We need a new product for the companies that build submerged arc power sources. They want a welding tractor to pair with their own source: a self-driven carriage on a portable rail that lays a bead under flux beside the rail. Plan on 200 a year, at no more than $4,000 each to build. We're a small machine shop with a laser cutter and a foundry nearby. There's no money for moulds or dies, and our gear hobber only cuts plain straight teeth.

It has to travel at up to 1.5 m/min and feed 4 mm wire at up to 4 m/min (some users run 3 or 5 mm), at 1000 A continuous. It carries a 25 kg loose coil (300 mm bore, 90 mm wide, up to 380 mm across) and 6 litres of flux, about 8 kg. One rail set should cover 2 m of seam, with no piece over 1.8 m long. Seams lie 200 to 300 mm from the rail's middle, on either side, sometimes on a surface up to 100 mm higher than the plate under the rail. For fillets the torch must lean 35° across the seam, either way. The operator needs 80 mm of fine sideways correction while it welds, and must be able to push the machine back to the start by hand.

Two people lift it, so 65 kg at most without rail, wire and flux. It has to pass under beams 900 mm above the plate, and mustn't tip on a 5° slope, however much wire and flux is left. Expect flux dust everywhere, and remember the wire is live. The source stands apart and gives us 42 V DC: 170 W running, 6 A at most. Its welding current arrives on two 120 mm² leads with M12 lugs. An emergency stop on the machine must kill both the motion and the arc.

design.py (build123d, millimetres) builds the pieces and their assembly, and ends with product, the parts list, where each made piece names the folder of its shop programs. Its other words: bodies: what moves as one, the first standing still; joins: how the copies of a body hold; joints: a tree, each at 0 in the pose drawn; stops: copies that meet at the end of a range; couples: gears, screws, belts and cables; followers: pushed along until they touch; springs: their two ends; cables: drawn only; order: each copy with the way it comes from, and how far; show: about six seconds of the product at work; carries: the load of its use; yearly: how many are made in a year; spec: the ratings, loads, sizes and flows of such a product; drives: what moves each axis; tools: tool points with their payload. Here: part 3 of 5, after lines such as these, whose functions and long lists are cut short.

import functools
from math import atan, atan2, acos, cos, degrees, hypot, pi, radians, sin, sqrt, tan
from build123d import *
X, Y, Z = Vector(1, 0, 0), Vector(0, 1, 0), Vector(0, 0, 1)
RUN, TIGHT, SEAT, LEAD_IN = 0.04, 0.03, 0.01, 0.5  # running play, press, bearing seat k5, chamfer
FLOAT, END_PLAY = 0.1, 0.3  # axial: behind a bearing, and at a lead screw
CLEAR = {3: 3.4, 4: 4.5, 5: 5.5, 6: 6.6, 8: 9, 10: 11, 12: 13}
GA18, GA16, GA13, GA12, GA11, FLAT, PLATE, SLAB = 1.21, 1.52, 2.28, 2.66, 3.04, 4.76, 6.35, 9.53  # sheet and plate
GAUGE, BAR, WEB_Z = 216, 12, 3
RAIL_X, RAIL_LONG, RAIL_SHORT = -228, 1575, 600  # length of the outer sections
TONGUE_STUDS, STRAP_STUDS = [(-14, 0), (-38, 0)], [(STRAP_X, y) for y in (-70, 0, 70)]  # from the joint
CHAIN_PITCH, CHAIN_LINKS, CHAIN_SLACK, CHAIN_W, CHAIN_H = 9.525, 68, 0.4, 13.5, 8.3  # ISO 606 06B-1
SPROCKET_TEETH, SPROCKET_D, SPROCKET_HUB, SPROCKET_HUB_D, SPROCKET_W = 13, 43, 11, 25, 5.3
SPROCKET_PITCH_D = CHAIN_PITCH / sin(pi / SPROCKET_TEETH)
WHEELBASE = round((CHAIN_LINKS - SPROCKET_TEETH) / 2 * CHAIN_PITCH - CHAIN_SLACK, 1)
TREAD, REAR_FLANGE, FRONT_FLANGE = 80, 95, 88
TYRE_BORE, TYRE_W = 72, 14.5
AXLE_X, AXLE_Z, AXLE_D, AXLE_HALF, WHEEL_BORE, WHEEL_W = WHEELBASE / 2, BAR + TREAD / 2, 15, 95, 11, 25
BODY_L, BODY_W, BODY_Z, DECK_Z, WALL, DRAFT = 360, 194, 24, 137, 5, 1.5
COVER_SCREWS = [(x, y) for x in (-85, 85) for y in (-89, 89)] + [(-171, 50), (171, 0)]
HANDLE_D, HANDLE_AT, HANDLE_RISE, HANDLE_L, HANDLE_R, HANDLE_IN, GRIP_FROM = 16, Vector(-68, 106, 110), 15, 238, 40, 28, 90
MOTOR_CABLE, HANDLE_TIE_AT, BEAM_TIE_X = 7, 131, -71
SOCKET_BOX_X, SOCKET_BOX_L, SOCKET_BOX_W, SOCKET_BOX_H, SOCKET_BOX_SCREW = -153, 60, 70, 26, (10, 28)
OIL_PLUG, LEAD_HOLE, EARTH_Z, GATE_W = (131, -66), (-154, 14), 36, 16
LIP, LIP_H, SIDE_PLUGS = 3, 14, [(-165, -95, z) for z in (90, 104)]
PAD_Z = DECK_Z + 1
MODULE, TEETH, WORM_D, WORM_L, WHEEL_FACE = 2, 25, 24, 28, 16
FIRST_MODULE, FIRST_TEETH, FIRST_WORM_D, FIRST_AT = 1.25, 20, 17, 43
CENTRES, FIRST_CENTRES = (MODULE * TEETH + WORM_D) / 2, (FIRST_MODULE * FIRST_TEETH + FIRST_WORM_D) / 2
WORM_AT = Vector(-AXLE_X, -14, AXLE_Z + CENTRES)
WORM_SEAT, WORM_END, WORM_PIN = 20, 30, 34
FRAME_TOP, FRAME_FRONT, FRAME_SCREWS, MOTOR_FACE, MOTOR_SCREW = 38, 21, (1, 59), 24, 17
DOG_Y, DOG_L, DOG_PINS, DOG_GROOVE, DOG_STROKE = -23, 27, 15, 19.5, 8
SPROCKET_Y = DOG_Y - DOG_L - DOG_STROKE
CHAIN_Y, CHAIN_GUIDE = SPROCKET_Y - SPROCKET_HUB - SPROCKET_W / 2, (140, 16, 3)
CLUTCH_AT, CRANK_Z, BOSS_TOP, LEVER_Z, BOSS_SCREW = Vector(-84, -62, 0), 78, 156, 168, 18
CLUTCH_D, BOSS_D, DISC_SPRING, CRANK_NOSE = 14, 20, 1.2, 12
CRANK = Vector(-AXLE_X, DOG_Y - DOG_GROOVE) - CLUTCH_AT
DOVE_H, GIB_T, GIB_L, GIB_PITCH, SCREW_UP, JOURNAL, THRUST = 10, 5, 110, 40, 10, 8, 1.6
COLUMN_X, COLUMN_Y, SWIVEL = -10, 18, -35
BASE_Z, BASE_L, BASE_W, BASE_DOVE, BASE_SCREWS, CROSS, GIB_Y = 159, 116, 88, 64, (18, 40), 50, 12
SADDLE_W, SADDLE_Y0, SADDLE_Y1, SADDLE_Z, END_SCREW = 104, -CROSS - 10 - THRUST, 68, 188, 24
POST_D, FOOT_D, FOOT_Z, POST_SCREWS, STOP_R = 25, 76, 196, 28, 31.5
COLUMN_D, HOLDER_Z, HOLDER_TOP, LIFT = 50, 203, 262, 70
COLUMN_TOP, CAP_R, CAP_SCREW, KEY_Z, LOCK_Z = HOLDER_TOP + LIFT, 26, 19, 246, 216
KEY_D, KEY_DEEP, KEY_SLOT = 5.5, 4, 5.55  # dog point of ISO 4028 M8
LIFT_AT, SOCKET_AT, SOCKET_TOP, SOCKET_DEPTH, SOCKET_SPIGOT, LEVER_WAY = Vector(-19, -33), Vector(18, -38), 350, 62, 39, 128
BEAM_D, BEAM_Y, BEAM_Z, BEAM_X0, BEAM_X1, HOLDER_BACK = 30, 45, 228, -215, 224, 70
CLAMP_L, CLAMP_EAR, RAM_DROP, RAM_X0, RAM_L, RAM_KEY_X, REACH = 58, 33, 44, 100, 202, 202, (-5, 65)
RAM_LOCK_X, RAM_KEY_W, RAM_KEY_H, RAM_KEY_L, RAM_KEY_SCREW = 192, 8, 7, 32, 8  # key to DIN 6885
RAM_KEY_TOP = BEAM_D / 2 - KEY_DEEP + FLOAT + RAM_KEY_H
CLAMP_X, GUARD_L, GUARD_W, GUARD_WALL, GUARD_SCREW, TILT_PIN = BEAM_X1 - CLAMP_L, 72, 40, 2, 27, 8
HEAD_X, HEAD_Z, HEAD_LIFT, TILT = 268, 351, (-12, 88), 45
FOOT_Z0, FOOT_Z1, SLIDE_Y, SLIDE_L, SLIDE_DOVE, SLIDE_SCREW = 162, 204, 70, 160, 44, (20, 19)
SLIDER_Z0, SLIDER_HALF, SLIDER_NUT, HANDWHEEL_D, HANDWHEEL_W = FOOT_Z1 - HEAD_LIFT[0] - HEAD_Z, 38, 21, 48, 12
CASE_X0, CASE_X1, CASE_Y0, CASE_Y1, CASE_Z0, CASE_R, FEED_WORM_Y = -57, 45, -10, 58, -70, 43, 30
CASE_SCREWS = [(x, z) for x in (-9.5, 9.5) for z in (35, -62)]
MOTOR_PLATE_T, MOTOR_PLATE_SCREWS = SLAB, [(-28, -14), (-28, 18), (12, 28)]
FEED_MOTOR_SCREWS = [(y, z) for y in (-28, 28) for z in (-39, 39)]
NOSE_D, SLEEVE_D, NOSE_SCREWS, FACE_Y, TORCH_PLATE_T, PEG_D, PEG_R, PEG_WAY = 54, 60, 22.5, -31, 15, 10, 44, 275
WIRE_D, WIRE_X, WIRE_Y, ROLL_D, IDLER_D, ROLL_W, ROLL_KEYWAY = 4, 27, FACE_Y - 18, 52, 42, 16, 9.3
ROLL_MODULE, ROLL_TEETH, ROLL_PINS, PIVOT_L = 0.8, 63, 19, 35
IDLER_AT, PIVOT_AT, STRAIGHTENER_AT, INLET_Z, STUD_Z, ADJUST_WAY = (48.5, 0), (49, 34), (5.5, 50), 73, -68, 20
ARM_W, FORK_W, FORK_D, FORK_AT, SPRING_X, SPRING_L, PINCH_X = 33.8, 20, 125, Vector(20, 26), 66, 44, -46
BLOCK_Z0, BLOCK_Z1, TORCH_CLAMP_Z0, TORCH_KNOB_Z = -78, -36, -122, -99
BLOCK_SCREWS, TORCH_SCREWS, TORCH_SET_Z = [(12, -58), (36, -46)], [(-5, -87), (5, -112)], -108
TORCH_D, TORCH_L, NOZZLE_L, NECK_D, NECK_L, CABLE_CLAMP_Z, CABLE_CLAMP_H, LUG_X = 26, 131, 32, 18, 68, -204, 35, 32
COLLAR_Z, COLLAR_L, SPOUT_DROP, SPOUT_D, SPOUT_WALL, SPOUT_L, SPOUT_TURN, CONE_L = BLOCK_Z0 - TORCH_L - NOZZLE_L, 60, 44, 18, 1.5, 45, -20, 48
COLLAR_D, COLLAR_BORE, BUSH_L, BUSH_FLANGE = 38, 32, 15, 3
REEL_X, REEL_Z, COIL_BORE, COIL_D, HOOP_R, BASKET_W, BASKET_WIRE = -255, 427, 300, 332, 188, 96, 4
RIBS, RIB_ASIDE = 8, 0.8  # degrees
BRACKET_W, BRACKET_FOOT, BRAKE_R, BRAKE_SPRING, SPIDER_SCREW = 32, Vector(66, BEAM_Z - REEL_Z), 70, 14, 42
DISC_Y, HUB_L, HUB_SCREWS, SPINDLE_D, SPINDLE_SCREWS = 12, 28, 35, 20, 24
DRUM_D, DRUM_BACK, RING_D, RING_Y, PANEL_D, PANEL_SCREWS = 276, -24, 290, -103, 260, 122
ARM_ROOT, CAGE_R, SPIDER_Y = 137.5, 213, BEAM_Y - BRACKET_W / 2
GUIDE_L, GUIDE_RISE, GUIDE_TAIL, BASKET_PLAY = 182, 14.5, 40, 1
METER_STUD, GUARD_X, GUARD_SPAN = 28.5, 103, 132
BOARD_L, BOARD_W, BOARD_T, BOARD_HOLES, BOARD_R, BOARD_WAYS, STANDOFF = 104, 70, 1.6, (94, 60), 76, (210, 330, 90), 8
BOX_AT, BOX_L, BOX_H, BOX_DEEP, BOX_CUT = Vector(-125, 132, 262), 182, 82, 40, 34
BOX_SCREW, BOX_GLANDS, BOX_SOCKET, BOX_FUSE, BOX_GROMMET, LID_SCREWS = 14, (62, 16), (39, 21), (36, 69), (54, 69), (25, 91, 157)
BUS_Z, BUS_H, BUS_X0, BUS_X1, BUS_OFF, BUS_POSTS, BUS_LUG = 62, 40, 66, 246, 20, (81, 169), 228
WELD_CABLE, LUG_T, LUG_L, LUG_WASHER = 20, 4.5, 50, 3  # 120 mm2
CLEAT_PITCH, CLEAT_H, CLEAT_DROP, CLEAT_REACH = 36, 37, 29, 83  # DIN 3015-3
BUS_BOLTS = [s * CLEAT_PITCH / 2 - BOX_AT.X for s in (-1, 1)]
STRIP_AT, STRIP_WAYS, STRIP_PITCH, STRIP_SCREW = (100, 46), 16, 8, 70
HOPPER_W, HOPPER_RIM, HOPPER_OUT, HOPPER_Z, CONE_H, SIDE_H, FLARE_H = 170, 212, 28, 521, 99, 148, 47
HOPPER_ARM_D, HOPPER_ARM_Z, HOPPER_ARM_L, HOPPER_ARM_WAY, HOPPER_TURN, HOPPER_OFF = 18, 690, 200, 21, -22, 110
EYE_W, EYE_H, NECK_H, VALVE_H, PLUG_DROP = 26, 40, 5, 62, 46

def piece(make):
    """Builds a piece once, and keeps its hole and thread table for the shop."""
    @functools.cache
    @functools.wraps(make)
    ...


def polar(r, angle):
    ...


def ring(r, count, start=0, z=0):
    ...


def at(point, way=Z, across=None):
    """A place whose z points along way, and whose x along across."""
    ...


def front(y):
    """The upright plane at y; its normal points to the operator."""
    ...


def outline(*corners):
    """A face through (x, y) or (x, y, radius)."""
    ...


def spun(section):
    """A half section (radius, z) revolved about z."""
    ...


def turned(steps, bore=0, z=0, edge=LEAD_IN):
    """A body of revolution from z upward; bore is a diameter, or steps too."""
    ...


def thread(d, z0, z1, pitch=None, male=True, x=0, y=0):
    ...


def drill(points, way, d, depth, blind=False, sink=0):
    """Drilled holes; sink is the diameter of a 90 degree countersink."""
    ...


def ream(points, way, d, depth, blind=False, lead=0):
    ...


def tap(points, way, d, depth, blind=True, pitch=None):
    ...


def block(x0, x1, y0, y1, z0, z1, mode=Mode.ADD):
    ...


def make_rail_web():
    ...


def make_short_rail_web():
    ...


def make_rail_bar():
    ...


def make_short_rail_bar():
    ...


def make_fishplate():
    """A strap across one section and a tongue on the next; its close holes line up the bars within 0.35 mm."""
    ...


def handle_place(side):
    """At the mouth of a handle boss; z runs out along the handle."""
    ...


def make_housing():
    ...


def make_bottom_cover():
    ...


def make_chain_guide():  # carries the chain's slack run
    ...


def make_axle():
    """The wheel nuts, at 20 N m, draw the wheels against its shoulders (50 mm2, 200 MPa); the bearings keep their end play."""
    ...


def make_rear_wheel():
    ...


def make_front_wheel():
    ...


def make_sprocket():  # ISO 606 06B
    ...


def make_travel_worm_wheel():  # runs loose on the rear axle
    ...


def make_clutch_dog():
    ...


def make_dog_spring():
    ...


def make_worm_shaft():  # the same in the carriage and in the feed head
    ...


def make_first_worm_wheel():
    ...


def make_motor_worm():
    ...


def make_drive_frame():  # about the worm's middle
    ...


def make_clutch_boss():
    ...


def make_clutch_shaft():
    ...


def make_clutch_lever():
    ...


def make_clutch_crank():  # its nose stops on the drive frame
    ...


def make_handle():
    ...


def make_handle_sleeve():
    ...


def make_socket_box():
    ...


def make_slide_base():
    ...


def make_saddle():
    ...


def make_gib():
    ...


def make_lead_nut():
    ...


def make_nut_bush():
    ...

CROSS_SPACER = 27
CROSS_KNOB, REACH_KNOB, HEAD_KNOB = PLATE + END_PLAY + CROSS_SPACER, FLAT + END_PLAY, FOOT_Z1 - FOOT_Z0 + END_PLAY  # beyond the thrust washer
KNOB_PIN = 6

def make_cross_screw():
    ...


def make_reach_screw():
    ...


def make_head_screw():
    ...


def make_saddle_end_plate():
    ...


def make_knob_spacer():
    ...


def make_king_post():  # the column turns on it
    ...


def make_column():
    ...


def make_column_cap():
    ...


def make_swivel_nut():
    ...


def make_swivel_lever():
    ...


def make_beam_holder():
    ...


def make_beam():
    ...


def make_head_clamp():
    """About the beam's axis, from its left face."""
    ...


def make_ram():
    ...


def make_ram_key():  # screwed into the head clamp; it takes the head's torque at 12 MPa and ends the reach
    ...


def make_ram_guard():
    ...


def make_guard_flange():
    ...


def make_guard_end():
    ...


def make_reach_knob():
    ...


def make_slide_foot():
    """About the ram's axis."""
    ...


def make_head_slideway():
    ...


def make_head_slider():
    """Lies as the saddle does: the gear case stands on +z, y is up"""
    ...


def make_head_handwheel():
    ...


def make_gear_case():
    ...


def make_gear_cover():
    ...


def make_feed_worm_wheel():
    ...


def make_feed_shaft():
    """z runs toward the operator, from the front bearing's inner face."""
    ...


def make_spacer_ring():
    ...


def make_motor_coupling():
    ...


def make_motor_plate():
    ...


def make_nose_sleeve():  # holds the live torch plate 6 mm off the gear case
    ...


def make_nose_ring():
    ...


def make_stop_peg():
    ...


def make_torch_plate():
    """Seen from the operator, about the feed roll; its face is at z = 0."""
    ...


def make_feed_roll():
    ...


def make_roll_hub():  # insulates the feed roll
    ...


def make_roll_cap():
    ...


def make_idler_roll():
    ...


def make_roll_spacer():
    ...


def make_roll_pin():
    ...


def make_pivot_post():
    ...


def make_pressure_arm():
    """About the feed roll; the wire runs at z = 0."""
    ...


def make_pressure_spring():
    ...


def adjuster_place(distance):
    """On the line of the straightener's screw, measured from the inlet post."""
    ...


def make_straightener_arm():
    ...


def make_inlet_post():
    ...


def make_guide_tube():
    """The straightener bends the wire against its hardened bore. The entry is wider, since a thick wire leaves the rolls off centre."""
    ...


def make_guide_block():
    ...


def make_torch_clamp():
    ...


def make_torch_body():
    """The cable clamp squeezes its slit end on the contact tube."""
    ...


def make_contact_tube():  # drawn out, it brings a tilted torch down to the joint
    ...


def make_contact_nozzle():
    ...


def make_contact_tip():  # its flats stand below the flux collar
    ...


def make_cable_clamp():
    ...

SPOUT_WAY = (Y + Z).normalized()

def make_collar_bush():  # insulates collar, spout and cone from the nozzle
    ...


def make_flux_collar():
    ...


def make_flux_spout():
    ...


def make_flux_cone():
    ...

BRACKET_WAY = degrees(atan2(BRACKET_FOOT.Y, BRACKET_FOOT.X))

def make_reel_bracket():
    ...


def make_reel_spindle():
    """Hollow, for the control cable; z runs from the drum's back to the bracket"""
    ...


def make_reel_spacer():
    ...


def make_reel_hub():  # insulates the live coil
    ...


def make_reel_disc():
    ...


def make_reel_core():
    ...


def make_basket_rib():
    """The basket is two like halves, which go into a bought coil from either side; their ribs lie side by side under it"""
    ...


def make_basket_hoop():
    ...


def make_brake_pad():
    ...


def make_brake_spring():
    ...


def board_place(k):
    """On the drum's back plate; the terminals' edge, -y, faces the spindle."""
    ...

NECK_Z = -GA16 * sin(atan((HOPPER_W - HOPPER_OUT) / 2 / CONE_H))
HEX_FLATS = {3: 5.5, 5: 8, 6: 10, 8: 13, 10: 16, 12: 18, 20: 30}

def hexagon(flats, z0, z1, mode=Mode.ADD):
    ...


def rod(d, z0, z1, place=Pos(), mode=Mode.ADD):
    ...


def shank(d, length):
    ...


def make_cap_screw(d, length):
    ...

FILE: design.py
@piece
def make_button_screw(d, length):
    head, high, key = {2.9: (5.6, 2.4, 2), 3: (5.6, 2.4, 2), 4: (8, 3.1, 2.5), 5: (9.5, 2.75, 3), 6: (10.5, 3.3, 4)}[d]
    with BuildPart() as p:
        add(spun([*shank(d, length), (d / 2, 0), (head / 2, 0), (head / 2, 0.2 * high), (0.42 * head, 0.65 * high), (0.26 * head, high), (0, high)]))
        hexagon(key, 0.4 * high, high, Mode.SUBTRACT)
    return p.part


@piece
def make_sunk_screw(d, length):
    with BuildPart() as p:
        add(spun([*shank(d, length), (d / 2, -0.62 * d), (1.12 * d, 0), (0, 0)]))
        hexagon({4: 2.5, 5: 3, 6: 4}[d], -0.44 * d, 0, Mode.SUBTRACT)
    return p.part


@piece
def make_set_screw(d, length):
    with BuildPart() as p:
        add(spun([*shank(d, length), (d / 2, 0), (0, 0)]))
        hexagon(d / 2, -min(0.39 * length, 4.7), 0, Mode.SUBTRACT)
    return p.part


@piece
def make_bolt(d, length):
    with BuildPart() as p:
        add(spun([*shank(d, length), (d / 2, 0), (0, 0)]))
        hexagon(HEX_FLATS[d], 0, {5: 3.5, 6: 4, 8: 5.3, 12: 7.5}[d])
    return p.part


@piece
def make_nut(d, high, flats=0):
    flats = flats or HEX_FLATS[d]
    with BuildPart() as p:
        edge = min(0.06 * flats, high / 4)
        add(spun([(d / 2, 0), (0.49 * flats, 0), (0.59 * flats, edge), (0.59 * flats, high - edge), (0.49 * flats, high), (d / 2, high)]))
        hexagon(flats, 0, high, Mode.INTERSECT)
    return p.part


@piece
def make_lock_nut():
    with BuildPart() as p:
        add(make_nut(10, 8.4))
        turned([(15, 12.8, 3)], 10, z=8.4, edge=0)
    return p.part


@piece
def make_washer(d, outside, thick):
    with BuildPart() as p:
        turned([(outside, thick)], d, edge=0)
    return p.part


@piece
def make_dowel(d, length):
    with BuildPart() as p:
        turned([(d, length)], edge=0.3)
    return p.part


@piece
def make_key(width, length):
    """Along z, standing on x = 0."""
    with BuildPart() as p:
        with BuildSketch(Plane((0, 0, 0), x_dir=Z, z_dir=X)):
            SlotOverall(length, width)
        extrude(amount=width)
    return p.part


BEARINGS = {6200: (10, 16.4, 30, 9), 6201: (12, 18.4, 32, 10), 6202: (15, 21.4, 35, 11), 6004: (20, 27, 42, 12)}


def inner_ring(size):
    d, middle, _, wide = BEARINGS[size]
    return make_washer(d, middle, wide)


def outer_ring(size):
    _, middle, d, wide = BEARINGS[size]
    return make_washer(middle + 0.1, d, wide)


@piece
def make_wing_nut():
    with BuildPart() as p:
        with BuildSketch(Plane.XZ):
            add(outline((4, 2.8), (15, 11, 2), (13, 15.6, 2), (8, 15.6, 2), (4, 7.8)))
            mirror(about=Plane.YZ)
        extrude(amount=1.2, both=True)
        turned([(12, 9.6, 7.8)], 6, edge=0)
    return p.part


@piece
def make_wing_screw(d, length):
    size = {4: 1, 8: 1.6}[d]
    with BuildPart() as p:
        add(spun([*shank(d, length), (d / 2, 0), (5 * size, 0), (4 * size, 6 * size), (0, 6 * size)]))
        with BuildSketch(Plane.XZ):
            add(outline(*[[v * size for v in corner] for corner in ((-3, 1), (3, 1), (12, 8, 2), (9, 12, 2), (0, 5), (-9, 12, 2), (-12, 8, 2))]))
        extrude(amount=1.2 * size, both=True)
        thread(d, 0, -length)
    return p.part


@piece
def make_key_screw():
    with BuildPart() as p:
        turned([(KEY_D, KEY_DEEP), (8, 12 - KEY_DEEP)], z=-12, edge=0.3)
        hexagon(4, -3, 0, Mode.SUBTRACT)
        thread(8, 0, KEY_DEEP - 12)
    return p.part


@piece
def make_shoulder_screw():
    d, length, size, tail, head, high = 8, 20, 6, 11, 13, 5.5
    with BuildPart() as p:
        turned([(size, tail), (d - RUN, length), (head, high)], z=-length - tail, edge=0.3)
        hexagon(d / 2, high / 2, high, Mode.SUBTRACT)
        thread(size, -length, -length - tail)
    return p.part


def star(d, hub):
    """A six-lobed grip on its hub, from z = 0."""
    add(spun([(0, 0), (hub / 2, 0), (hub / 2, 13), (d / 2 - 2, 17), (d / 2, 19), (d / 2, 26), (d / 2 - 4, 30), (0, 31)]))
    for q in ring(0.6 * d, 6, 30):
        rod(0.36 * d, 12, 32, Pos(q), Mode.SUBTRACT)


@piece
def make_cross_knob():
    with BuildPart() as p:
        star(44, 16)
        rod(JOURNAL, 0, 15, mode=Mode.SUBTRACT)
        rod(3 - TIGHT, -8, 8, at(Z * KNOB_PIN, X), Mode.SUBTRACT)
    return p.part


@piece
def make_pressure_knob():
    with BuildPart() as p:
        star(50, 20)
        rod(8, 0, 26, mode=Mode.SUBTRACT)
        thread(8, 0, 26, male=False)
    return p.part


@piece
def make_star_screw(d, length):
    with BuildPart() as p:
        star(d, 18)
        add(spun([*shank(8, length), (4, 0), (0, 0)]))
        thread(8, 0, -length)
    return p.part


@piece
def make_lock_lever():
    with BuildPart() as p:
        add(spun([*shank(8, 20), (4, 0), (7, 0), (9, 10), (9, 22), (0, 24)]))
        with BuildSketch(Plane.XZ):
            add(outline((0, 12), (58, 26, 2), (57, 33, 2), (0, 22)))
        extrude(amount=4.5, both=True)
        thread(8, 0, -20)
    return p.part


@piece
def make_set_collar():
    with BuildPart() as p:
        turned([(25, 12)], AXLE_D)
        tap([(-12.5, 0, 6)], X, 6, 6, blind=False)
    return p.part


@piece
def make_chain():
    with BuildPart() as p:
        with BuildSketch():
            SlotCenterToCenter(WHEELBASE, SPROCKET_PITCH_D + CHAIN_H)
            SlotCenterToCenter(WHEELBASE, SPROCKET_PITCH_D * cos(pi / SPROCKET_TEETH) - CHAIN_H, mode=Mode.SUBTRACT)
        extrude(amount=CHAIN_W / 2, both=True)
        with BuildSketch():
            SlotCenterToCenter(WHEELBASE, SPROCKET_D + 0.04)
        extrude(amount=2.86, both=True, mode=Mode.SUBTRACT)
    return p.part


@piece
def make_travel_motor():
    with BuildPart() as p:
        turned([(64, 68), (20 - RUN, 2.5)], [(0, 6), (8.1, 64.5)], z=-68, edge=1)
        tap([(s * MOTOR_SCREW, s * MOTOR_SCREW, 0) for s in (-1, 1)], -Z, 5, 8)
    return p.part


@piece
def make_travel_rotor():
    with BuildPart() as p:
        turned([(8 - 0.02, 62 + MOTOR_FACE + 8)], z=-62)
        ream([(4, 0, MOTOR_FACE - 15)], -X, 3, 8)
    return p.part


@piece
def make_feed_motor():
    with BuildPart() as p:
        with BuildSketch():
            RectangleRounded(80, 100, 10)
        extrude(amount=-8)
        add(spun([(0, -135), (32, -135), (38, -130), (38, -108), (37.5, -107), (38, -106), (38, -8), (16 - RUN / 2, -8), (16 - RUN / 2, 13), (11, 13), (11, 0), (5.05, 0), (5.05, -60), (0, -60)]))
        rod(14, -42, 42, at(Z * -114, Y))  # brush caps
        drill([(x, y, 0) for x, y in FEED_MOTOR_SCREWS], -Z, CLEAR[6], 8)
    return p.part


@piece
def make_feed_motor_shaft():
    with BuildPart() as p:
        turned([(10 - 0.02, 77)], z=-60)
        block(3, 6.2, -1.5, 1.5, 4, 16)
    return p.part


@piece
def make_cable_lug():
    with BuildPart() as p:
        with BuildSketch():
            add(outline((-13, -14, 12), (24, -14, 4), (24, 14, 4), (-13, 14, 12)))
            Circle(CLEAR[12] / 2, mode=Mode.SUBTRACT)
        extrude(amount=LUG_T)
        add(at((0, 0, WELD_CABLE / 2 + 0.3), X) * spun([(0, 17), (7, 17), (WELD_CABLE / 2 + 0.2, 23), (WELD_CABLE / 2 + 0.2, LUG_L), (0, LUG_L)]))
    return p.part


@piece
def make_coach_bolt():
    with BuildPart() as p:
        add(spun([*shank(12, 35), (6, 0), (15, 0), (15, 1), (11, 4.4), (6, 6.3), (0, 7)]))
        block(-6.1, 6.1, -6.1, 6.1, -8, 0)
        thread(12, -9, -35)
    return p.part


@piece
def make_cable_cleat():
    """Both halves and the cover plate; the cables run along y."""
    with BuildPart() as p:
        with BuildSketch(Plane.XZ):
            with Locations((0, CLEAT_H / 2)):
                RectangleRounded(67, CLEAT_H, 2)
                with GridLocations(CLEAT_PITCH, 0, 2, 1):
                    Circle(WELD_CABLE / 2, mode=Mode.SUBTRACT)
                with GridLocations(60, 0, 2, 1):
                    Rectangle(10, 1, mode=Mode.SUBTRACT)
        extrude(amount=15, both=True)
        block(-32, 32, -15, 15, CLEAT_H, CLEAT_H + 3)
        drill([(0, 0, 0)], Z, CLEAR[8], CLEAT_H + 3)
    return p.part


@piece
def make_gate_seal():  # keeps flux out of the housing; the cover squeezes it on the bearing by 30%
    with BuildPart() as p:
        block(BODY_Z - AXLE_Z, BODY_Z - AXLE_Z + 15, -GATE_W / 2, GATE_W / 2, -13, 1)
    return p.part


@piece
def make_blanking_plug(hole, head):
    with BuildPart() as p:
        turned([(hole + 0.4, 6), (head, 2)], z=-6)
    return p.part


@piece
def make_cable_tie(bar):
    """Round a bar along z and a motor cable on its +x side."""
    cable = X * (bar + MOTOR_CABLE) / 2
    touch = degrees(acos((bar - MOTOR_CABLE) / (bar + MOTOR_CABLE)))
    with BuildPart() as p:
        with BuildSketch():
            for band, mode in ((1.2, Mode.ADD), (0, Mode.SUBTRACT)):
                with BuildLine():
                    big = ThreePointArc(*[polar(bar / 2 + band, a) for a in (touch, 180, -touch)])
                    small = ThreePointArc(*[cable + polar(MOTOR_CABLE / 2 + band, a) for a in (-touch, 0, touch)])
                    Line(big @ 1, small @ 0)
                    Line(small @ 1, big @ 0)
                make_face(mode=mode)
        extrude(amount=2.4, both=True)
        block(bar / 2 + MOTOR_CABLE + 0.2, bar / 2 + MOTOR_CABLE + 7, -2.5, 2.5, -3.5, 3.5)
    return p.part


@piece
def make_motor_socket():
    with BuildPart() as p:
        turned([(16, 10), (21, 3), (18, 10)], z=-10)
        thread(16, 0, -10, 1)
        thread(18, 3, 13, 1)
    return p.part


@piece
def make_motor_plug():
    with BuildPart() as p:
        turned([(26, 16), (22, 26), (25, 10), (18, 12, 14)], [(18, 9), (0, 57)], edge=1)
        thread(18, 0, 9, 1, male=False)
    return p.part


@piece
def make_wire_coil():
    turns, r = (BASKET_W - BASKET_WIRE) // WIRE_D, COIL_D / 2 - 1.5
    with BuildPart() as p:
        with BuildSketch(Plane.XZ):
            with BuildLine():
                for k in range(turns):
                    ThreePointArc((r, k * WIRE_D), (r + 1.5, (k + 0.5) * WIRE_D), (r, (k + 1) * WIRE_D))
                side = [(r - k * WIRE_D / 2, k % 2) for k in range(5)] + [(COIL_BORE / 2 + 4, 0), (COIL_BORE / 2, 4)]
                Polyline(*side, *[(x, turns * WIRE_D - z) for x, z in side[::-1]])
            make_face()
        revolve(axis=Axis.Z)
    return p.part


@piece
def make_meter():
    with BuildPart() as p:
        add(spun([(0, -28), (24, -28), (24, 0), (32, 0), (32, 6), (30, 9), (25, 9), (24, 7), (24, 3), (0, 3)]))
        for s in (-1, 1):
            rod(3, -9, 0, Pos(0, s * METER_STUD))
            thread(3, 0, -9, y=s * METER_STUD)
        add(Pos(0, -12, 5.2) * Rot(0, 0, -25) * Solid.make_box(0.8, 28, 0.4, Plane((-0.4, 0, 0))))  # needle
        rod(4, 3, 5.6, Pos(0, -12))
    return p.part


@piece
def make_meter_dial():
    with BuildPart() as p:
        with BuildSketch():
            Circle(24)
            with Locations((0, -12)):
                Circle(2, mode=Mode.SUBTRACT)
        extrude(amount=2)
        with BuildSketch(Plane.XY.offset(2)):
            with Locations((0, -12)), PolarLocations(27, 11, 54, 72, endpoint=True):
                Rectangle(4, 0.6)
        extrude(amount=-0.3, mode=Mode.SUBTRACT)
    return p.part


@piece
def make_potentiometer():
    with BuildPart() as p:
        turned([(24, 14), (10, 8), (6, 12)], z=-14, edge=0.3)
        thread(10, 0, 8, 0.75)
    return p.part


@piece
def make_dial_knob():
    with BuildPart() as p:
        turned([(38, 3), (38, 29, 3), (29, 26, 14)], [(18, 5), (6, 12), (0, 3)], edge=0)
        for q in ring(16, 10):
            rod(6, 6, 20, Pos(q), Mode.SUBTRACT)
        block(-0.5, 0.5, 2, 14, 19.5, 20, Mode.SUBTRACT)
    return p.part


@piece
def make_panel_unit(bezel, cap, high):
    """A button, lamp or fuse holder for a 12 mm hole."""
    with BuildPart() as p:
        turned([(10, 10), (12, 12), (bezel, 4), (cap, high - 4)], z=-22, edge=0.8)
        thread(12, 0, -12, 0.75)
    return p.part


@piece
def make_toggle():
    with BuildPart() as p:
        block(-6.5, 6.5, -4, 4, -13, -GA12)
        block(-5, 5, -3, 3, -18, -13)
        add(spun([(0, -3), (3, -3), (3, 5), (1.35, 5), (1.65, 13.5), (0, 14.8)]))
        thread(6, -GA12, 5, 0.75)
    return p.part


@piece
def make_grommet(hole, wall):
    with BuildPart() as p:
        turned([(hole + 3, 1.5), (hole, wall), (hole + 3, 1.5)], hole - 3, z=-1.5, edge=0)
    return p.part


@piece
def make_control_socket():
    with BuildPart() as p:
        turned([(22, 14), (30, 3), (26, 14)], [(0, 21), (20, 10)], z=-14)
        thread(22, 0, -14, 1)
    return p.part


@piece
def make_emergency_stop():  # it stands higher than the knobs beside it
    with BuildPart() as p:
        turned([(14, 12), (16, 12), (19, 4), (14, 11), (20, 7), (20, 14, 3)], z=-24)
        thread(16, 0, -12, 1)
    return p.part


@piece
def make_gland(d):
    flats, cap, high = {12: (15, 16.7, 22), 16: (19, 21.2, 25)}[d]
    with BuildPart() as p:
        hexagon(flats, 0, 3.5)
        turned([(d, 13.5), (cap, high - 10.5), (cap, d, 5)], z=-8, edge=0)
        rod(d - 5, -8, high, mode=Mode.SUBTRACT)
    return p.part


@piece
def make_terminal_strip():
    with BuildPart() as p:
        block(-STRIP_SCREW - 5, STRIP_SCREW + 5, -10, 10, 0, 12)
        with BuildSketch(Plane.XY.offset(8)):
            with GridLocations(STRIP_PITCH, 0, STRIP_WAYS, 1):
                Rectangle(STRIP_PITCH - 2, 20)
        extrude(amount=4, mode=Mode.SUBTRACT)
        tap([(s * STRIP_SCREW, 0, 0) for s in (-1, 1)], Z, 3, 8)
    return p.part


@piece
def make_insulator():
    with BuildPart() as p:
        turned([(20, 7), (16, 6), (20, 7)], [(6, 8), (0, 4), (6, 8)])
        thread(6, 0, 8, male=False)
        thread(6, 20, 12, male=False)
    return p.part


@piece
def make_panel_nut(d, pitch, flats):
    with BuildPart() as p:
        add(make_nut(d, 3, flats))
        thread(d, 0, 3, pitch, male=False)
    return p.part


@piece
def make_stud(d, length):
    with BuildPart() as p:
        turned([(d, length)], z=-length)
    return p.part


# ---------------------------------------------------------------- places

FLIP = Rot(180, 0, 0)
SIDES, CORNERS = (-1, 1), [(i, j) for i in (-1, 1) for j in (-1, 1)]
RAIL_JOINTS = [Pos(RAIL_X, 0, WEB_Z), Pos(RAIL_X + RAIL_LONG, 0, WEB_Z) * Rot(0, 0, 180)]

RAIL_STUDS = [place * Pos(q) for place in RAIL_JOINTS for q in TONGUE_STUDS + STRAP_STUDS]
SHORT_RAILS = (RAIL_X - RAIL_SHORT / 2, RAIL_X + RAIL_LONG + RAIL_SHORT / 2)
AXLES = [at((s * AXLE_X, 0, AXLE_Z), Y, Z) for s in SIDES]
HUBS = [at((i * AXLE_X, j * AXLE_HALF, AXLE_Z), j * Y, Z) for i, j in CORNERS]
SPROCKETS = [at((s * AXLE_X, SPROCKET_Y, AXLE_Z), -Y, Z) for s in SIDES]
DOG = at((-AXLE_X, DOG_Y, AXLE_Z), -Y, Z)
MOTOR = at(WORM_AT + (FIRST_AT, MOTOR_FACE, -FIRST_CENTRES), -Y, X)
CLUTCH = at(CLUTCH_AT + Z * CRANK_Z, Z, CRANK)
HANDLE = handle_place(0)
HANDLE_TIE = handle_place(1) * at(Z * HANDLE_TIE_AT, Z, -Y)
SOCKET_BOX = Pos(SOCKET_BOX_X, 0, PAD_Z)
PLUG = SOCKET_BOX * at((-SOCKET_BOX_L / 2, 0, 11), -X)
BASE = Pos(COLUMN_X, 0, BASE_Z)
POST = Pos(COLUMN_X, COLUMN_Y, SADDLE_Z)
TOP = Location((COLUMN_X, COLUMN_Y, 0), (0, 0, SWIVEL))
CAP = TOP * Pos(0, 0, COLUMN_TOP + SLAB)
BEAM = TOP * Pos(0, BEAM_Y, BEAM_Z)
BEAM_TIE = BEAM * at(X * BEAM_TIE_X, X, Y - Z)
RAM = BEAM * Pos(0, 0, -RAM_DROP)
RAM_KEY = RAM * at((RAM_KEY_X, 0, 0), Y, X)
GUARD = RAM * at(X * CLAMP_X, -X, Y)
HEAD = TOP * Pos(HEAD_X, 0, HEAD_Z)
SLIDER, FACE, WIRE = (HEAD * Location(front(y)) for y in (SLIDE_Y, FACE_Y, WIRE_Y))
GIBS = [BASE * Pos((BASE_DOVE + RUN) / 2, GIB_Y), SLIDER * Pos((SLIDE_DOVE + RUN) / 2, SLIDER_Z0 + GIB_L / 2)]
CROSS_SCREW = BASE * at((0, SADDLE_Y0, SCREW_UP), -Y, X)
LIFT_SCREW = TOP * Pos(LIFT_AT + Z * COLUMN_TOP)
REACH_SCREW = GUARD * Pos(0, 0, GA11 + GUARD_L)
HEAD_SCREW = TOP * at((HEAD_X, SLIDE_Y + SCREW_UP, FOOT_Z1), -Z, X)
SCREWS = [(CROSS_SCREW, CROSS_KNOB), (REACH_SCREW, REACH_KNOB), (HEAD_SCREW, HEAD_KNOB)]
SHAFT = HEAD * at((0, 0, 0), -Y, -Z)
WORMS = [at(WORM_AT, X, -Z), HEAD * at((0, FEED_WORM_Y, -CENTRES), -X, Z)]
WORM_BEARINGS = [w * Pos(0, 0, z) for w in WORMS for z in (WORM_SEAT, -WORM_END)]
FEED_MOTOR = HEAD * at((CASE_X0 - MOTOR_PLATE_T, FEED_WORM_Y, -CENTRES), X, Y)
ROLLS = [WIRE * Pos(IDLER_AT), WIRE * Pos(STRAIGHTENER_AT)]
STUD = WIRE * at((SPRING_X, STUD_Z), X)
TORCH = HEAD * Pos(WIRE_X, WIRE_Y)
COLLAR = TORCH * Pos(0, 0, COLLAR_Z) * Rot(0, 0, SPOUT_TURN)
SPOUT = COLLAR * at(SPOUT_WAY * 20 - Z * SPOUT_DROP, SPOUT_WAY, Z)
CONE = TORCH * Pos(0, 0, COLLAR_Z - COLLAR_L + 12)
BOX = TOP * Pos(BOX_AT) * Location(Plane.XZ)
BOX_BRACKET = TOP * at((0, HOLDER_BACK, HOLDER_TOP), -Z, -X)
CLEAT = BOX_BRACKET * at((0, CLEAT_REACH, CLEAT_DROP), Y)
GLANDS = [BOX * at((x, 0, 20), -Y) for x in BOX_GLANDS] + [BOX * at((0, BOX_H - 24, 20), -X)]
LUGS = [TORCH * at((LUG_X, s * 10, CABLE_CLAMP_Z + CABLE_CLAMP_H / 2), s * Y, X + Z * 0.6) for s in SIDES] + [BOX * at((BUS_LUG, BUS_Z, z), s * Z, X) for z, s in ((-BUS_OFF, 1), (-BUS_OFF - SLAB, -1))]
LUG_WASHERS = [place * Pos(0, 0, LUG_T) for place in LUGS[1::2]] + [BOX * Pos(x, BUS_Z, -BUS_OFF - SLAB) * FLIP for x in BUS_BOLTS]
HOPPER_ARM = TOP * Pos(SOCKET_AT + Z * SOCKET_TOP) * Rot(0, 0, HOPPER_ARM_WAY)
EYE = HOPPER_ARM * Pos(HOPPER_ARM_L, 0, HOPPER_ARM_Z - SOCKET_TOP)
PAD = EYE * Rot(0, 0, HOPPER_TURN - HOPPER_ARM_WAY) * Location(front(HOPPER_OFF - HOPPER_W / 2))
HOPPER = EYE * Rot(0, 0, HOPPER_TURN - HOPPER_ARM_WAY) * Pos(0, HOPPER_OFF, HOPPER_Z - HOPPER_ARM_Z)
VALVE = HOPPER * Pos(0, 0, NECK_Z - NECK_H)
VALVE_PLUG = VALVE * at(Z * -PLUG_DROP, -X, Z)


def reel(y):
    return TOP * Pos(REEL_X, 0, REEL_Z) * Location(front(y))


def basket(y):
    """It hangs on the reel's core."""
    return reel(y) * Pos(0, -BASKET_PLAY)


def up(z):
    return Pos(0, 0, z)


def across(length, way=X):
    """For a pin through the axis."""
    return at(way * -length / 2, way)


SPINDLE = TOP * at((REEL_X, DRUM_BACK, REEL_Z), Y, Z)
BASKET_HALVES = [basket(DISC_Y - BASKET_WIRE / 2), basket(DISC_Y - BASKET_WIRE / 2 - BASKET_W) * Rot(0, 180, 0)]
BRAKE = reel(DISC_Y + GA13) * Pos(polar(BRAKE_R, BRACKET_WAY)) * FLIP
CAGE = [reel(SPIDER_Y - PLATE) * Pos(q) for q in ring(CAGE_R, 4, 45)]
ARMS = [reel(RING_Y) * at(q, Z, q) for q in ring(ARM_ROOT, 4, 45)]
GUIDE = CAGE[0] * up(-2 * PLATE) * Rot(0, 0, GUIDE_RISE)
PANEL = reel(RING_Y - GA12)
BOARDS = [reel(DRUM_BACK - STANDOFF) * board_place(k) for k in range(3)]

if __name__ == "__main__":
    assembly = Compound(children=[
        Pos(RAIL_X + RAIL_LONG / 2, 0, WEB_Z) * make_rail_web(),  # Rail web-1
        *[Pos(RAIL_X + RAIL_LONG / 2, s * GAUGE / 2, BAR / 2) * make_rail_bar() for s in SIDES],  # Rail bar
        *[Pos(x, 0, WEB_Z) * make_short_rail_web() for x in SHORT_RAILS],  # Short rail web
        *[Pos(x, s * GAUGE / 2, BAR / 2) * make_short_rail_bar() for x in SHORT_RAILS for s in SIDES],  # Short rail bar
        *[place * up(GA11) * make_fishplate() for place in RAIL_JOINTS],  # Fishplate
        *[place * make_dowel(6, 12) for place in RAIL_STUDS],  # Rail stud
        *[place * up(2 * GA11) * make_nut(6, 5.2) for place in RAIL_STUDS],  # Rail nut
        Pos() * make_housing(),  # Housing-1
        up(BODY_Z - GA16) * make_bottom_cover(),  # Bottom cover-1
        *[Pos(x, y, BODY_Z - GA16) * FLIP * make_button_screw(5, 10) for x, y in COVER_SCREWS],  # Cover screw
        at((0, 1 - BODY_W / 2, EARTH_Z), -Y) * make_bolt(6, 10),  # Earth screw-1
        Pos(*OIL_PLUG, DECK_Z) * make_blanking_plug(18, 25),  # Oil plug-1
        *[at(q, -Y) * make_blanking_plug(5, 9) for q in SIDE_PLUGS],  # Side plug
        *[place * make_axle() for place in AXLES],  # Axle
        *[place * up(-11) * inner_ring(6202) for place in HUBS],  # Axle bearing inner
        *[place * up(-11) * outer_ring(6202) for place in HUBS],  # Axle bearing outer
        *[place * make_gate_seal() for place in HUBS],  # Gate seal
        *[place * make_rear_wheel() for place in HUBS[:2]],  # Rear wheel
        *[place * make_front_wheel() for place in HUBS[2:]],  # Front wheel
        *[place * up(z) * make_washer(TYRE_BORE, TREAD, TYRE_W) for place, z in zip(HUBS, (5, 5, 6.5, 6.5))],  # Tyre
        *[place * Pos(WHEEL_BORE / 2 - 2.5, 0, 12) * make_key(4, 16) for place in HUBS],  # Wheel key
        *[place * up(WHEEL_W) * make_washer(10.5, 20, 2) for place in HUBS],  # Wheel washer
        *[place * up(WHEEL_W + 2) * make_lock_nut() for place in HUBS],  # Wheel nut
        *[place * Pos(AXLE_D / 2 - 3, 0, DOG_Y - 28) * make_key(5, 56) for place in AXLES],  # Axle key
        *[place * make_sprocket() for place in SPROCKETS],  # Sprocket
        *[place * at((-AXLE_D / 2 - 5, 0, SPROCKET_HUB / 2), -X) * make_set_screw(5, 5) for place in SPROCKETS],  # Sprocket screw
        at((0, CHAIN_Y, AXLE_Z), Y, X) * make_chain(),  # Chain-1
        Pos(0, CHAIN_Y, BODY_Z + CHAIN_GUIDE[2] / 2) * make_chain_guide(),  # Chain guide-1
        AXLES[0] * up(WORM_AT.Y) * make_travel_worm_wheel(),  # Travel worm wheel-1
        AXLES[0] * up(DOG_Y) * make_washer(15.1, 21, 1),  # Worm wheel shim-1
        AXLES[0] * up(WORM_AT.Y + WHEEL_FACE / 2 + 0.1) * make_set_collar(),  # Set collar-1
        AXLES[0] * at((-AXLE_D / 2 - 6, 0, WORM_AT.Y + WHEEL_FACE / 2 + 6.1), -X) * make_set_screw(6, 6),  # Set collar screw-1
        DOG * make_clutch_dog(),  # Clutch dog-1
        *[DOG * Pos(q) * make_dowel(5, 14) for q in ring(DOG_PINS, 3, 60, -7)],  # Dog pin
        DOG * up(DOG_L) * make_dog_spring(),  # Dog spring-1
        Pos(WORM_AT) * make_drive_frame(),  # Drive frame-1
        *[Pos(WORM_AT.X + x, WORM_AT.Y, z - 0.1) * make_sunk_screw(5, 20) for x, z in zip(FRAME_SCREWS, (PAD_Z, DECK_Z))],  # Frame screw
        *[place * make_worm_shaft() for place in WORMS],  # Worm shaft
        *[place * inner_ring(6201) for place in WORM_BEARINGS],  # Worm bearing inner
        *[place * outer_ring(6201) for place in WORM_BEARINGS],  # Worm bearing outer
        *[place * up(-WORM_END - 5) * make_nut(10, 5) for place in WORMS],  # Worm nut
        WORMS[0] * up(FIRST_AT) * make_first_worm_wheel(),  # First worm wheel-1
        *[place * up(WORM_PIN) * across(16) * make_dowel(3, 16) for place in WORMS],  # Worm pin
        MOTOR * make_travel_motor(),  # Travel motor-1
        MOTOR * Rot(0, 0, 90) * make_travel_rotor(),  # Travel rotor-1
        MOTOR * Rot(0, 0, 90) * up(MOTOR_FACE) * make_motor_worm(),  # Motor worm-1
        MOTOR * up(MOTOR_FACE - 15) * across(12, Y) * make_dowel(3, 12),  # Motor worm pin-1
        *[MOTOR * Pos(s * MOTOR_SCREW, s * MOTOR_SCREW, 6) * make_cap_screw(5, 12) for s in SIDES],  # Travel motor screw
        Pos(CLUTCH_AT) * up(PAD_Z) * make_clutch_boss(),  # Clutch boss-1
        *[Pos(CLUTCH_AT + q) * make_cap_screw(4, 12) for q in ring(BOSS_SCREW, 2, z=PAD_Z + 5)],  # Boss screw
        Pos(CLUTCH_AT) * up(BOSS_TOP) * make_washer(14.2, 28, DISC_SPRING),  # Clutch disc spring-1
        CLUTCH * make_clutch_shaft(),  # Clutch shaft-1
        Pos(CLUTCH_AT) * up(LEVER_Z) * make_clutch_lever(),  # Clutch lever-1
        CLUTCH * make_clutch_crank(),  # Clutch crank-1
        CLUTCH * up(SLAB / 2) * across(24, Y) * make_dowel(5, 24),  # Crank pin-1
        CLUTCH * Pos(CRANK.length, 0, SLAB - 19) * make_dowel(8, 18),  # Shift pin-1
        HANDLE * make_handle(),  # Handle-1
        HANDLE * make_handle_sleeve(),  # Handle sleeve-1
        HANDLE_TIE * make_cable_tie(HANDLE_D + 4),  # Handle tie-1
        *[handle_place(s) * at((s * (HANDLE_D / 2 + 5), 0, -14), s * X) * make_set_screw(5, 5) for s in SIDES],  # Handle screw
        Pos(*LEAD_HOLE, DECK_Z - WALL) * make_grommet(10, WALL + 1),  # Deck grommet-1
        SOCKET_BOX * make_socket_box(),  # Socket box-1
        *[SOCKET_BOX * Pos(SOCKET_BOX_SCREW[0], s * SOCKET_BOX_SCREW[1], SOCKET_BOX_H - 2.5) * make_cap_screw(4, 30) for s in SIDES],  # Socket box screw
        PLUG * make_motor_socket(),  # Motor socket-1
        PLUG * up(4) * make_motor_plug(),  # Motor plug-1
        BASE * make_slide_base(),  # Slide base-1
        *[BASE * Pos(i * BASE_SCREWS[0], j * BASE_SCREWS[1], -7) * make_cap_screw(6, 20) for i, j in CORNERS],  # Base screw
        *[place * make_lead_nut() for place in (BASE * Pos(0, -COLUMN_Y), SLIDER * Pos(0, SLIDER_Z0 + SLIDER_NUT) * FLIP)],  # Lead nut
        BASE * make_saddle(),  # Saddle-1
        *[place * make_gib() for place in GIBS],  # Gib
        *[GIBS[0] * at((25.5, k * GIB_PITCH, -DOVE_H / 2), X) * make_set_screw(5, 25) for k in (-1, 0, 1)],  # Saddle gib screw
        *[BASE * at((SADDLE_W / 2, GIB_Y + k * GIB_PITCH, -DOVE_H / 2), X) * make_nut(5, 2.5) for k in (-1, 0, 1)],  # Saddle gib nut
        CROSS_SCREW * up(-THRUST) * make_cross_screw(),  # Cross screw-1
        *[place * up(-THRUST) * make_washer(8.4, 16, THRUST) for place in (CROSS_SCREW, REACH_SCREW, HEAD_SCREW)],  # Thrust washer
        CROSS_SCREW * make_saddle_end_plate(),  # Saddle end plate-1
        *[CROSS_SCREW * Pos(s * END_SCREW, 3, PLATE) * make_button_screw(6, 16) for s in SIDES],  # End plate screw
        CROSS_SCREW * up(CROSS_KNOB - CROSS_SPACER) * make_knob_spacer(),  # Knob spacer-1
        CROSS_SCREW * up(CROSS_KNOB) * make_cross_knob(),  # Cross knob-1
        *[place * up(z + KNOB_PIN) * across(16) * make_dowel(3, 16) for place, z in SCREWS],  # Knob pin
        POST * make_king_post(),  # King post-1
        *[POST * Pos(q) * make_sunk_screw(6, 20) for q in ring(POST_SCREWS, 4, 45, FOOT_Z - SADDLE_Z - 0.28)],  # Post screw
        POST * Pos(-STOP_R, 0, 0.5) * make_dowel(6, 12),  # Swivel stop pin-1
        TOP * up(FOOT_Z) * make_column(),  # Column-1
        CAP * up(-SLAB) * make_column_cap(),  # Column cap-1
        *[CAP * Pos(q) * make_sunk_screw(5, 20) for q in ring(CAP_SCREW, 2, z=-0.1)],  # Cap screw
        CAP * make_washer(12.1, 26, 4),  # Swivel thrust bearing-1
        CAP * up(4) * make_swivel_nut(),  # Swivel nut-1
        CAP * up(22) * Rot(0, 0, LEVER_WAY) * make_swivel_lever(),  # Swivel lever-1
        LIFT_SCREW * up(SLAB) * make_washer(13, 24, 2.5),  # Lift washer-1
        LIFT_SCREW * up(SLAB + 2.5) * make_bolt(12, 140),  # Lift screw-1
        *[LIFT_SCREW * up(-END_PLAY - z) * make_nut(12, 6) for z in (6, 12)],  # Lift jam nut
        TOP * up(BEAM_Z) * make_beam_holder(),  # Beam holder-1
        *[place * make_nut_bush() for place in (TOP * Pos(LIFT_AT) * up(HOLDER_Z), RAM * at(X * RAM_X0, X))],  # Nut bush
        TOP * at((COLUMN_D / 2 + 8.2, 0, KEY_Z), X) * make_key_screw(),  # Key screw-1
        TOP * at((-COLUMN_D / 2 - 20 + RUN / 2, 0, LOCK_Z), -X, -Y - Z * 0.2) * make_lock_lever(),  # Lock lever-1
        BEAM * at((0, 0, 0), X, Z) * make_beam(),  # Beam-1
        BEAM_TIE * make_cable_tie(BEAM_D - RUN),  # Beam tie-1
        *[place * make_dowel(8, 45) for place in (BEAM * up(4) * across(45, Z), reel(BEAM_Y) * Pos(BRACKET_FOOT) * across(45, Z))],  # Beam pin
        BEAM * Pos(BEAM_X1 - TILT_PIN, 0, BEAM_D / 2 - 11.5) * make_dowel(6, 18),  # Tilt stop pin-1
        BEAM * Pos(CLAMP_X, 0) * make_head_clamp(),  # Head clamp-1
        *[BEAM * Pos(CLAMP_X + x, CLAMP_EAR, 22) * make_cap_screw(8, 35) for x in (12, 34)],  # Tilt pinch screw
        GUARD * make_guard_flange(),  # Guard flange-1
        GUARD * up(GA11) * make_ram_guard(),  # Ram guard-1
        REACH_SCREW * make_guard_end(),  # Guard end-1
        *[GUARD * Pos(s * GUARD_SCREW, 0, GA11) * make_cap_screw(4, 12) for s in SIDES],  # Guard screw
        REACH_SCREW * up(-THRUST) * make_reach_screw(),  # Reach screw-1
        REACH_SCREW * up(REACH_KNOB) * make_reach_knob(),  # Reach knob-1
        RAM * at(X * RAM_X0, X, Y) * make_ram(),  # Ram-1
        RAM_KEY * up(RAM_KEY_TOP) * make_ram_key(),  # Ram key-1
        *[RAM_KEY * Pos(s * RAM_KEY_SCREW, 0, 28) * make_cap_screw(4, 16) for s in SIDES],  # Ram key screw
        RAM * at((RAM_LOCK_X, -(BEAM_D - RUN) / 2 - 20), -Y, Z) * make_wing_screw(8, 20),  # Ram lock screw-1
        RAM * Pos(HEAD_X, 0) * make_slide_foot(),  # Slide foot-1
        RAM * Pos(HEAD_X, 0, -1) * across(40, Z) * make_dowel(6, 40),  # Foot pin-1
        SLIDER * Pos(0, FOOT_Z1 - HEAD_Z) * make_head_slideway(),  # Head slideway-1
        *[TOP * Pos(HEAD_X + s * SLIDE_SCREW[0], SLIDE_Y + SLIDE_SCREW[1], FOOT_Z0 + 9) * FLIP * make_cap_screw(8, 50) for s in SIDES],  # Slideway screw
        HEAD_SCREW * up(-THRUST) * make_head_screw(),  # Head screw-1
        HEAD_SCREW * up(HEAD_KNOB) * make_head_handwheel(),  # Head handwheel-1
        SLIDER * make_head_slider(),  # Head slider-1
        *[GIBS[1] * at((20.5, k * GIB_PITCH, -DOVE_H / 2), X) * make_set_screw(5, 20) for k in (-1, 0, 1)],  # Slider gib screw
        *[SLIDER * at((SLIDER_HALF, SLIDER_Z0 + GIB_L / 2 + k * GIB_PITCH, -DOVE_H / 2), X) * make_nut(5, 2.5) for k in (-1, 0, 1)],  # Slider gib nut
        HEAD * make_gear_case(),  # Gear case-1
        *[SLIDER * Pos(x, y, 6.5) * FLIP * make_cap_screw(6, 20) for x, y in CASE_SCREWS],  # Case screw
        SHAFT * up(-CASE_Y1) * make_gear_cover(),  # Gear cover-1
        SHAFT * make_feed_shaft(),  # Feed shaft-1
        *[SHAFT * up(z) * inner_ring(6004) for z in (0, -54)],  # Feed bearing inner
        *[SHAFT * up(z) * outer_ring(6004) for z in (0, -54)],  # Feed bearing outer
        SHAFT * up(-FEED_WORM_Y) * make_feed_worm_wheel(),  # Feed worm wheel-1
        SHAFT * Pos(6.5, 0, -FEED_WORM_Y - 0.5) * make_key(6, 14),  # Feed wheel key-1
        *[place * make_spacer_ring() for place in (SHAFT * up(-42), SPINDLE * up(20))],  # Spacer ring
        FACE * up(-7) * make_washer(20, 35, 7),  # Shaft seal-1
        WORMS[1] * up(-CASE_X1) * make_washer(0, 32, 7),  # Sealing cap-1
        WORMS[1] * up(WORM_END) * Rot(0, 0, 90) * make_motor_coupling(),  # Motor coupling-1
        FEED_MOTOR * make_motor_plate(),  # Motor plate-1
        *[FEED_MOTOR * Pos(x, y, 0.1) * FLIP * make_sunk_screw(5, 20) for x, y in MOTOR_PLATE_SCREWS],  # Motor plate screw
        FEED_MOTOR * make_feed_motor(),  # Feed motor-1
        FEED_MOTOR * make_feed_motor_shaft(),  # Feed motor shaft-1
        *[FEED_MOTOR * Pos(x, y, -8) * FLIP * make_cap_screw(6, 16) for x, y in FEED_MOTOR_SCREWS],  # Feed motor screw
        FACE * up(FACE_Y - CASE_Y0) * make_nose_sleeve(),  # Nose sleeve-1
        FACE * make_nose_ring(),  # Nose ring-1
        *[FACE * Pos(q) * make_sunk_screw(4, 12) for q in ring(NOSE_SCREWS, 3, 90, 3.88)],  # Nose screw
        FACE * Pos(polar(PEG_R, PEG_WAY)) * up(FACE_Y) * make_stop_peg(),  # Stop peg-1
        SHAFT * up(-WIRE_Y - ROLL_W / 2 - 4) * make_roll_hub(),  # Roll hub-1
        SHAFT * Pos(4, 0, -WIRE_Y - 2.5) * make_key(5, 16),  # Roll key-1
        *[SHAFT * Pos(q) * make_dowel(4, 18) for q in ring(ROLL_PINS, 3, 60, -WIRE_Y - ROLL_W / 2 - 3)],  # Roll drive pin
        SHAFT * up(-WIRE_Y) * make_feed_roll(),  # Feed roll-1
        SHAFT * up(-WIRE_Y + ROLL_W / 2) * make_roll_cap(),  # Roll cap-1
        SHAFT * up(-WIRE_Y + ROLL_W / 2 + 4) * make_washer(10.5, 20, 2),  # Roll washer-1
        SHAFT * up(-WIRE_Y + ROLL_W / 2 + 6) * make_lock_nut(),  # Roll nut-1
        FACE * make_torch_plate(),  # Torch plate-1
        FACE * at((PINCH_X, 20, -TORCH_PLATE_T / 2), Y) * make_cap_screw(6, 30),  # Torch pinch screw-1
        FACE * make_guide_block(),  # Guide block-1
        *[FACE * Pos(x, y, 0.1 - TORCH_PLATE_T) * FLIP * make_sunk_screw(5, 25) for x, y in BLOCK_SCREWS],  # Guide block screw
        FACE * Pos(WIRE_X, INLET_Z) * make_inlet_post(),  # Inlet post-1
        *[WIRE * at((WIRE_X, y), Y) * make_guide_tube() for y in (INLET_Z - 6, BLOCK_Z1 - 12)],  # Guide tube
        FACE * Pos(PIVOT_AT) * make_pivot_post(),  # Pivot post-1
        FACE * Pos(*PIVOT_AT, PIVOT_L) * make_washer(5.3, 15, 1.2),  # Pivot washer-1
        FACE * Pos(*PIVOT_AT, PIVOT_L + 1.2) * make_cap_screw(5, 10),  # Pivot screw-1
        WIRE * make_pressure_arm(),  # Pressure arm-1
        ROLLS[0] * across(32, Z) * make_dowel(10, 32),  # Idler pin-1
        *[place * make_idler_roll() for place in ROLLS],  # Idler roll
        *[place * up(-4.5) * inner_ring(6200) for place in ROLLS],  # Roll bearing inner
        *[place * up(-4.5) * outer_ring(6200) for place in ROLLS],  # Roll bearing outer
        *[place * up(4.5) * make_roll_spacer() for place in (ROLLS[0], ROLLS[0] * FLIP, ROLLS[1])],  # Roll spacer
        STUD * up(61) * make_stud(8, 95),  # Pressure stud-1
        STUD * make_pressure_spring(),  # Pressure spring-1
        STUD * up(SPRING_L) * make_washer(8.4, 20, 1.5),  # Spring washer-1
        STUD * up(SPRING_L + 1.5) * make_pressure_knob(),  # Pressure knob-1
        WIRE * make_straightener_arm(),  # Straightener arm-1
        ROLLS[1] * make_roll_pin(),  # Roll pin-1
        WIRE * adjuster_place(46) * make_star_screw(50, 40),  # Straightener knob-1
        FACE * make_torch_clamp(),  # Torch clamp-1
        *[FACE * Pos(x, y, 33) * make_cap_screw(6, 45) for x, y in TORCH_SCREWS],  # Torch clamp screw
        WIRE * at((WIRE_X - (TORCH_D - RUN) / 2 - 30, TORCH_KNOB_Z), -X) * make_star_screw(40, 30),  # Torch knob-1
        WIRE * Pos(WIRE_X, TORCH_SET_Z, (TORCH_D - RUN) / 2 + 8) * make_set_screw(5, 8),  # Torch set screw-1
        TORCH * up(BLOCK_Z0 - TORCH_L) * make_torch_body(),  # Torch body-1
        TORCH * up(BLOCK_Z0 - TORCH_L) * make_contact_tube(),  # Contact tube-1
        TORCH * up(COLLAR_Z - NECK_L) * make_contact_nozzle(),  # Contact nozzle-1
        TORCH * up(COLLAR_Z - NECK_L) * make_contact_tip(),  # Contact tip-1
        TORCH * up(CABLE_CLAMP_Z) * make_cable_clamp(),  # Cable clamp-1
        *[place * make_cable_lug() for place in LUGS],  # Cable lug
        LUGS[0] * up(LUG_T) * make_bolt(12, 50),  # Lug bolt-1
        *[place * make_washer(13, 29, LUG_WASHER) for place in LUG_WASHERS],  # Lug washer
        *[place * up(LUG_WASHER) * make_nut(12, 10.8) for place in LUG_WASHERS],  # Lug nut
        COLLAR * make_flux_collar(),  # Flux collar-1
        COLLAR * make_collar_bush(),  # Collar bush-1
        COLLAR * at((-(COLLAR_BORE - 0.1) / 2 - 5, 0, -9), -X) * make_set_screw(5, 5),  # Collar screw-1
        SPOUT * make_flux_spout(),  # Flux spout-1
        CONE * make_flux_cone(),  # Flux cone-1
        *[CONE * at((s * (COLLAR_D / 2 + 10), 0, -7), s * X) * make_wing_screw(4, 10) for s in SIDES],  # Cone wing screw
        reel(BEAM_Y) * make_reel_bracket(),  # Reel bracket-1
        SPINDLE * make_reel_spindle(),  # Reel spindle-1
        reel(BEAM_Y + BRACKET_W / 2) * FLIP * make_nut(20, 10),  # Spindle nut-1
        reel(BEAM_Y) * at(Y * (SPINDLE_D / 2 + 15), Y) * make_set_screw(6, 16),  # Spindle set screw-1
        *[SPINDLE * up(z) * inner_ring(6004) for z in (8, 24)],  # Reel bearing inner
        *[SPINDLE * up(z) * outer_ring(6004) for z in (8, 24)],  # Reel bearing outer
        reel(SPIDER_Y - PLATE) * make_reel_spacer(),  # Reel spacer-1
        reel(DISC_Y) * make_reel_hub(),  # Reel hub-1
        reel(DISC_Y + GA13) * make_reel_disc(),  # Reel disc-1
        reel(DISC_Y) * make_reel_core(),  # Reel core-1
        *[reel(DISC_Y + GA13) * Pos(q) * FLIP * make_button_screw(5, 16) for q in ring(HUB_SCREWS, 4)],  # Hub screw
        *[reel(DISC_Y - 8) * Pos(q) * make_nut(5, 4.7) for q in ring(HUB_SCREWS, 4)],  # Hub nut
        *[half * Rot(0, 0, 360 * k / RIBS + RIB_ASIDE) * make_basket_rib() for half in BASKET_HALVES for k in range(RIBS)],  # Basket rib
        *[half * up(TIGHT - BASKET_WIRE) * make_basket_hoop() for half in BASKET_HALVES],  # Basket hoop
        basket(DISC_Y - BASKET_WIRE) * make_wire_coil(),  # Wire coil-1
        BRAKE * make_brake_pad(),  # Brake pad-1
        BRAKE * up(24) * make_brake_spring(),  # Brake spring-1
        BRAKE * up(24 + BRAKE_SPRING + 16) * make_set_screw(12, 16),  # Brake screw-1
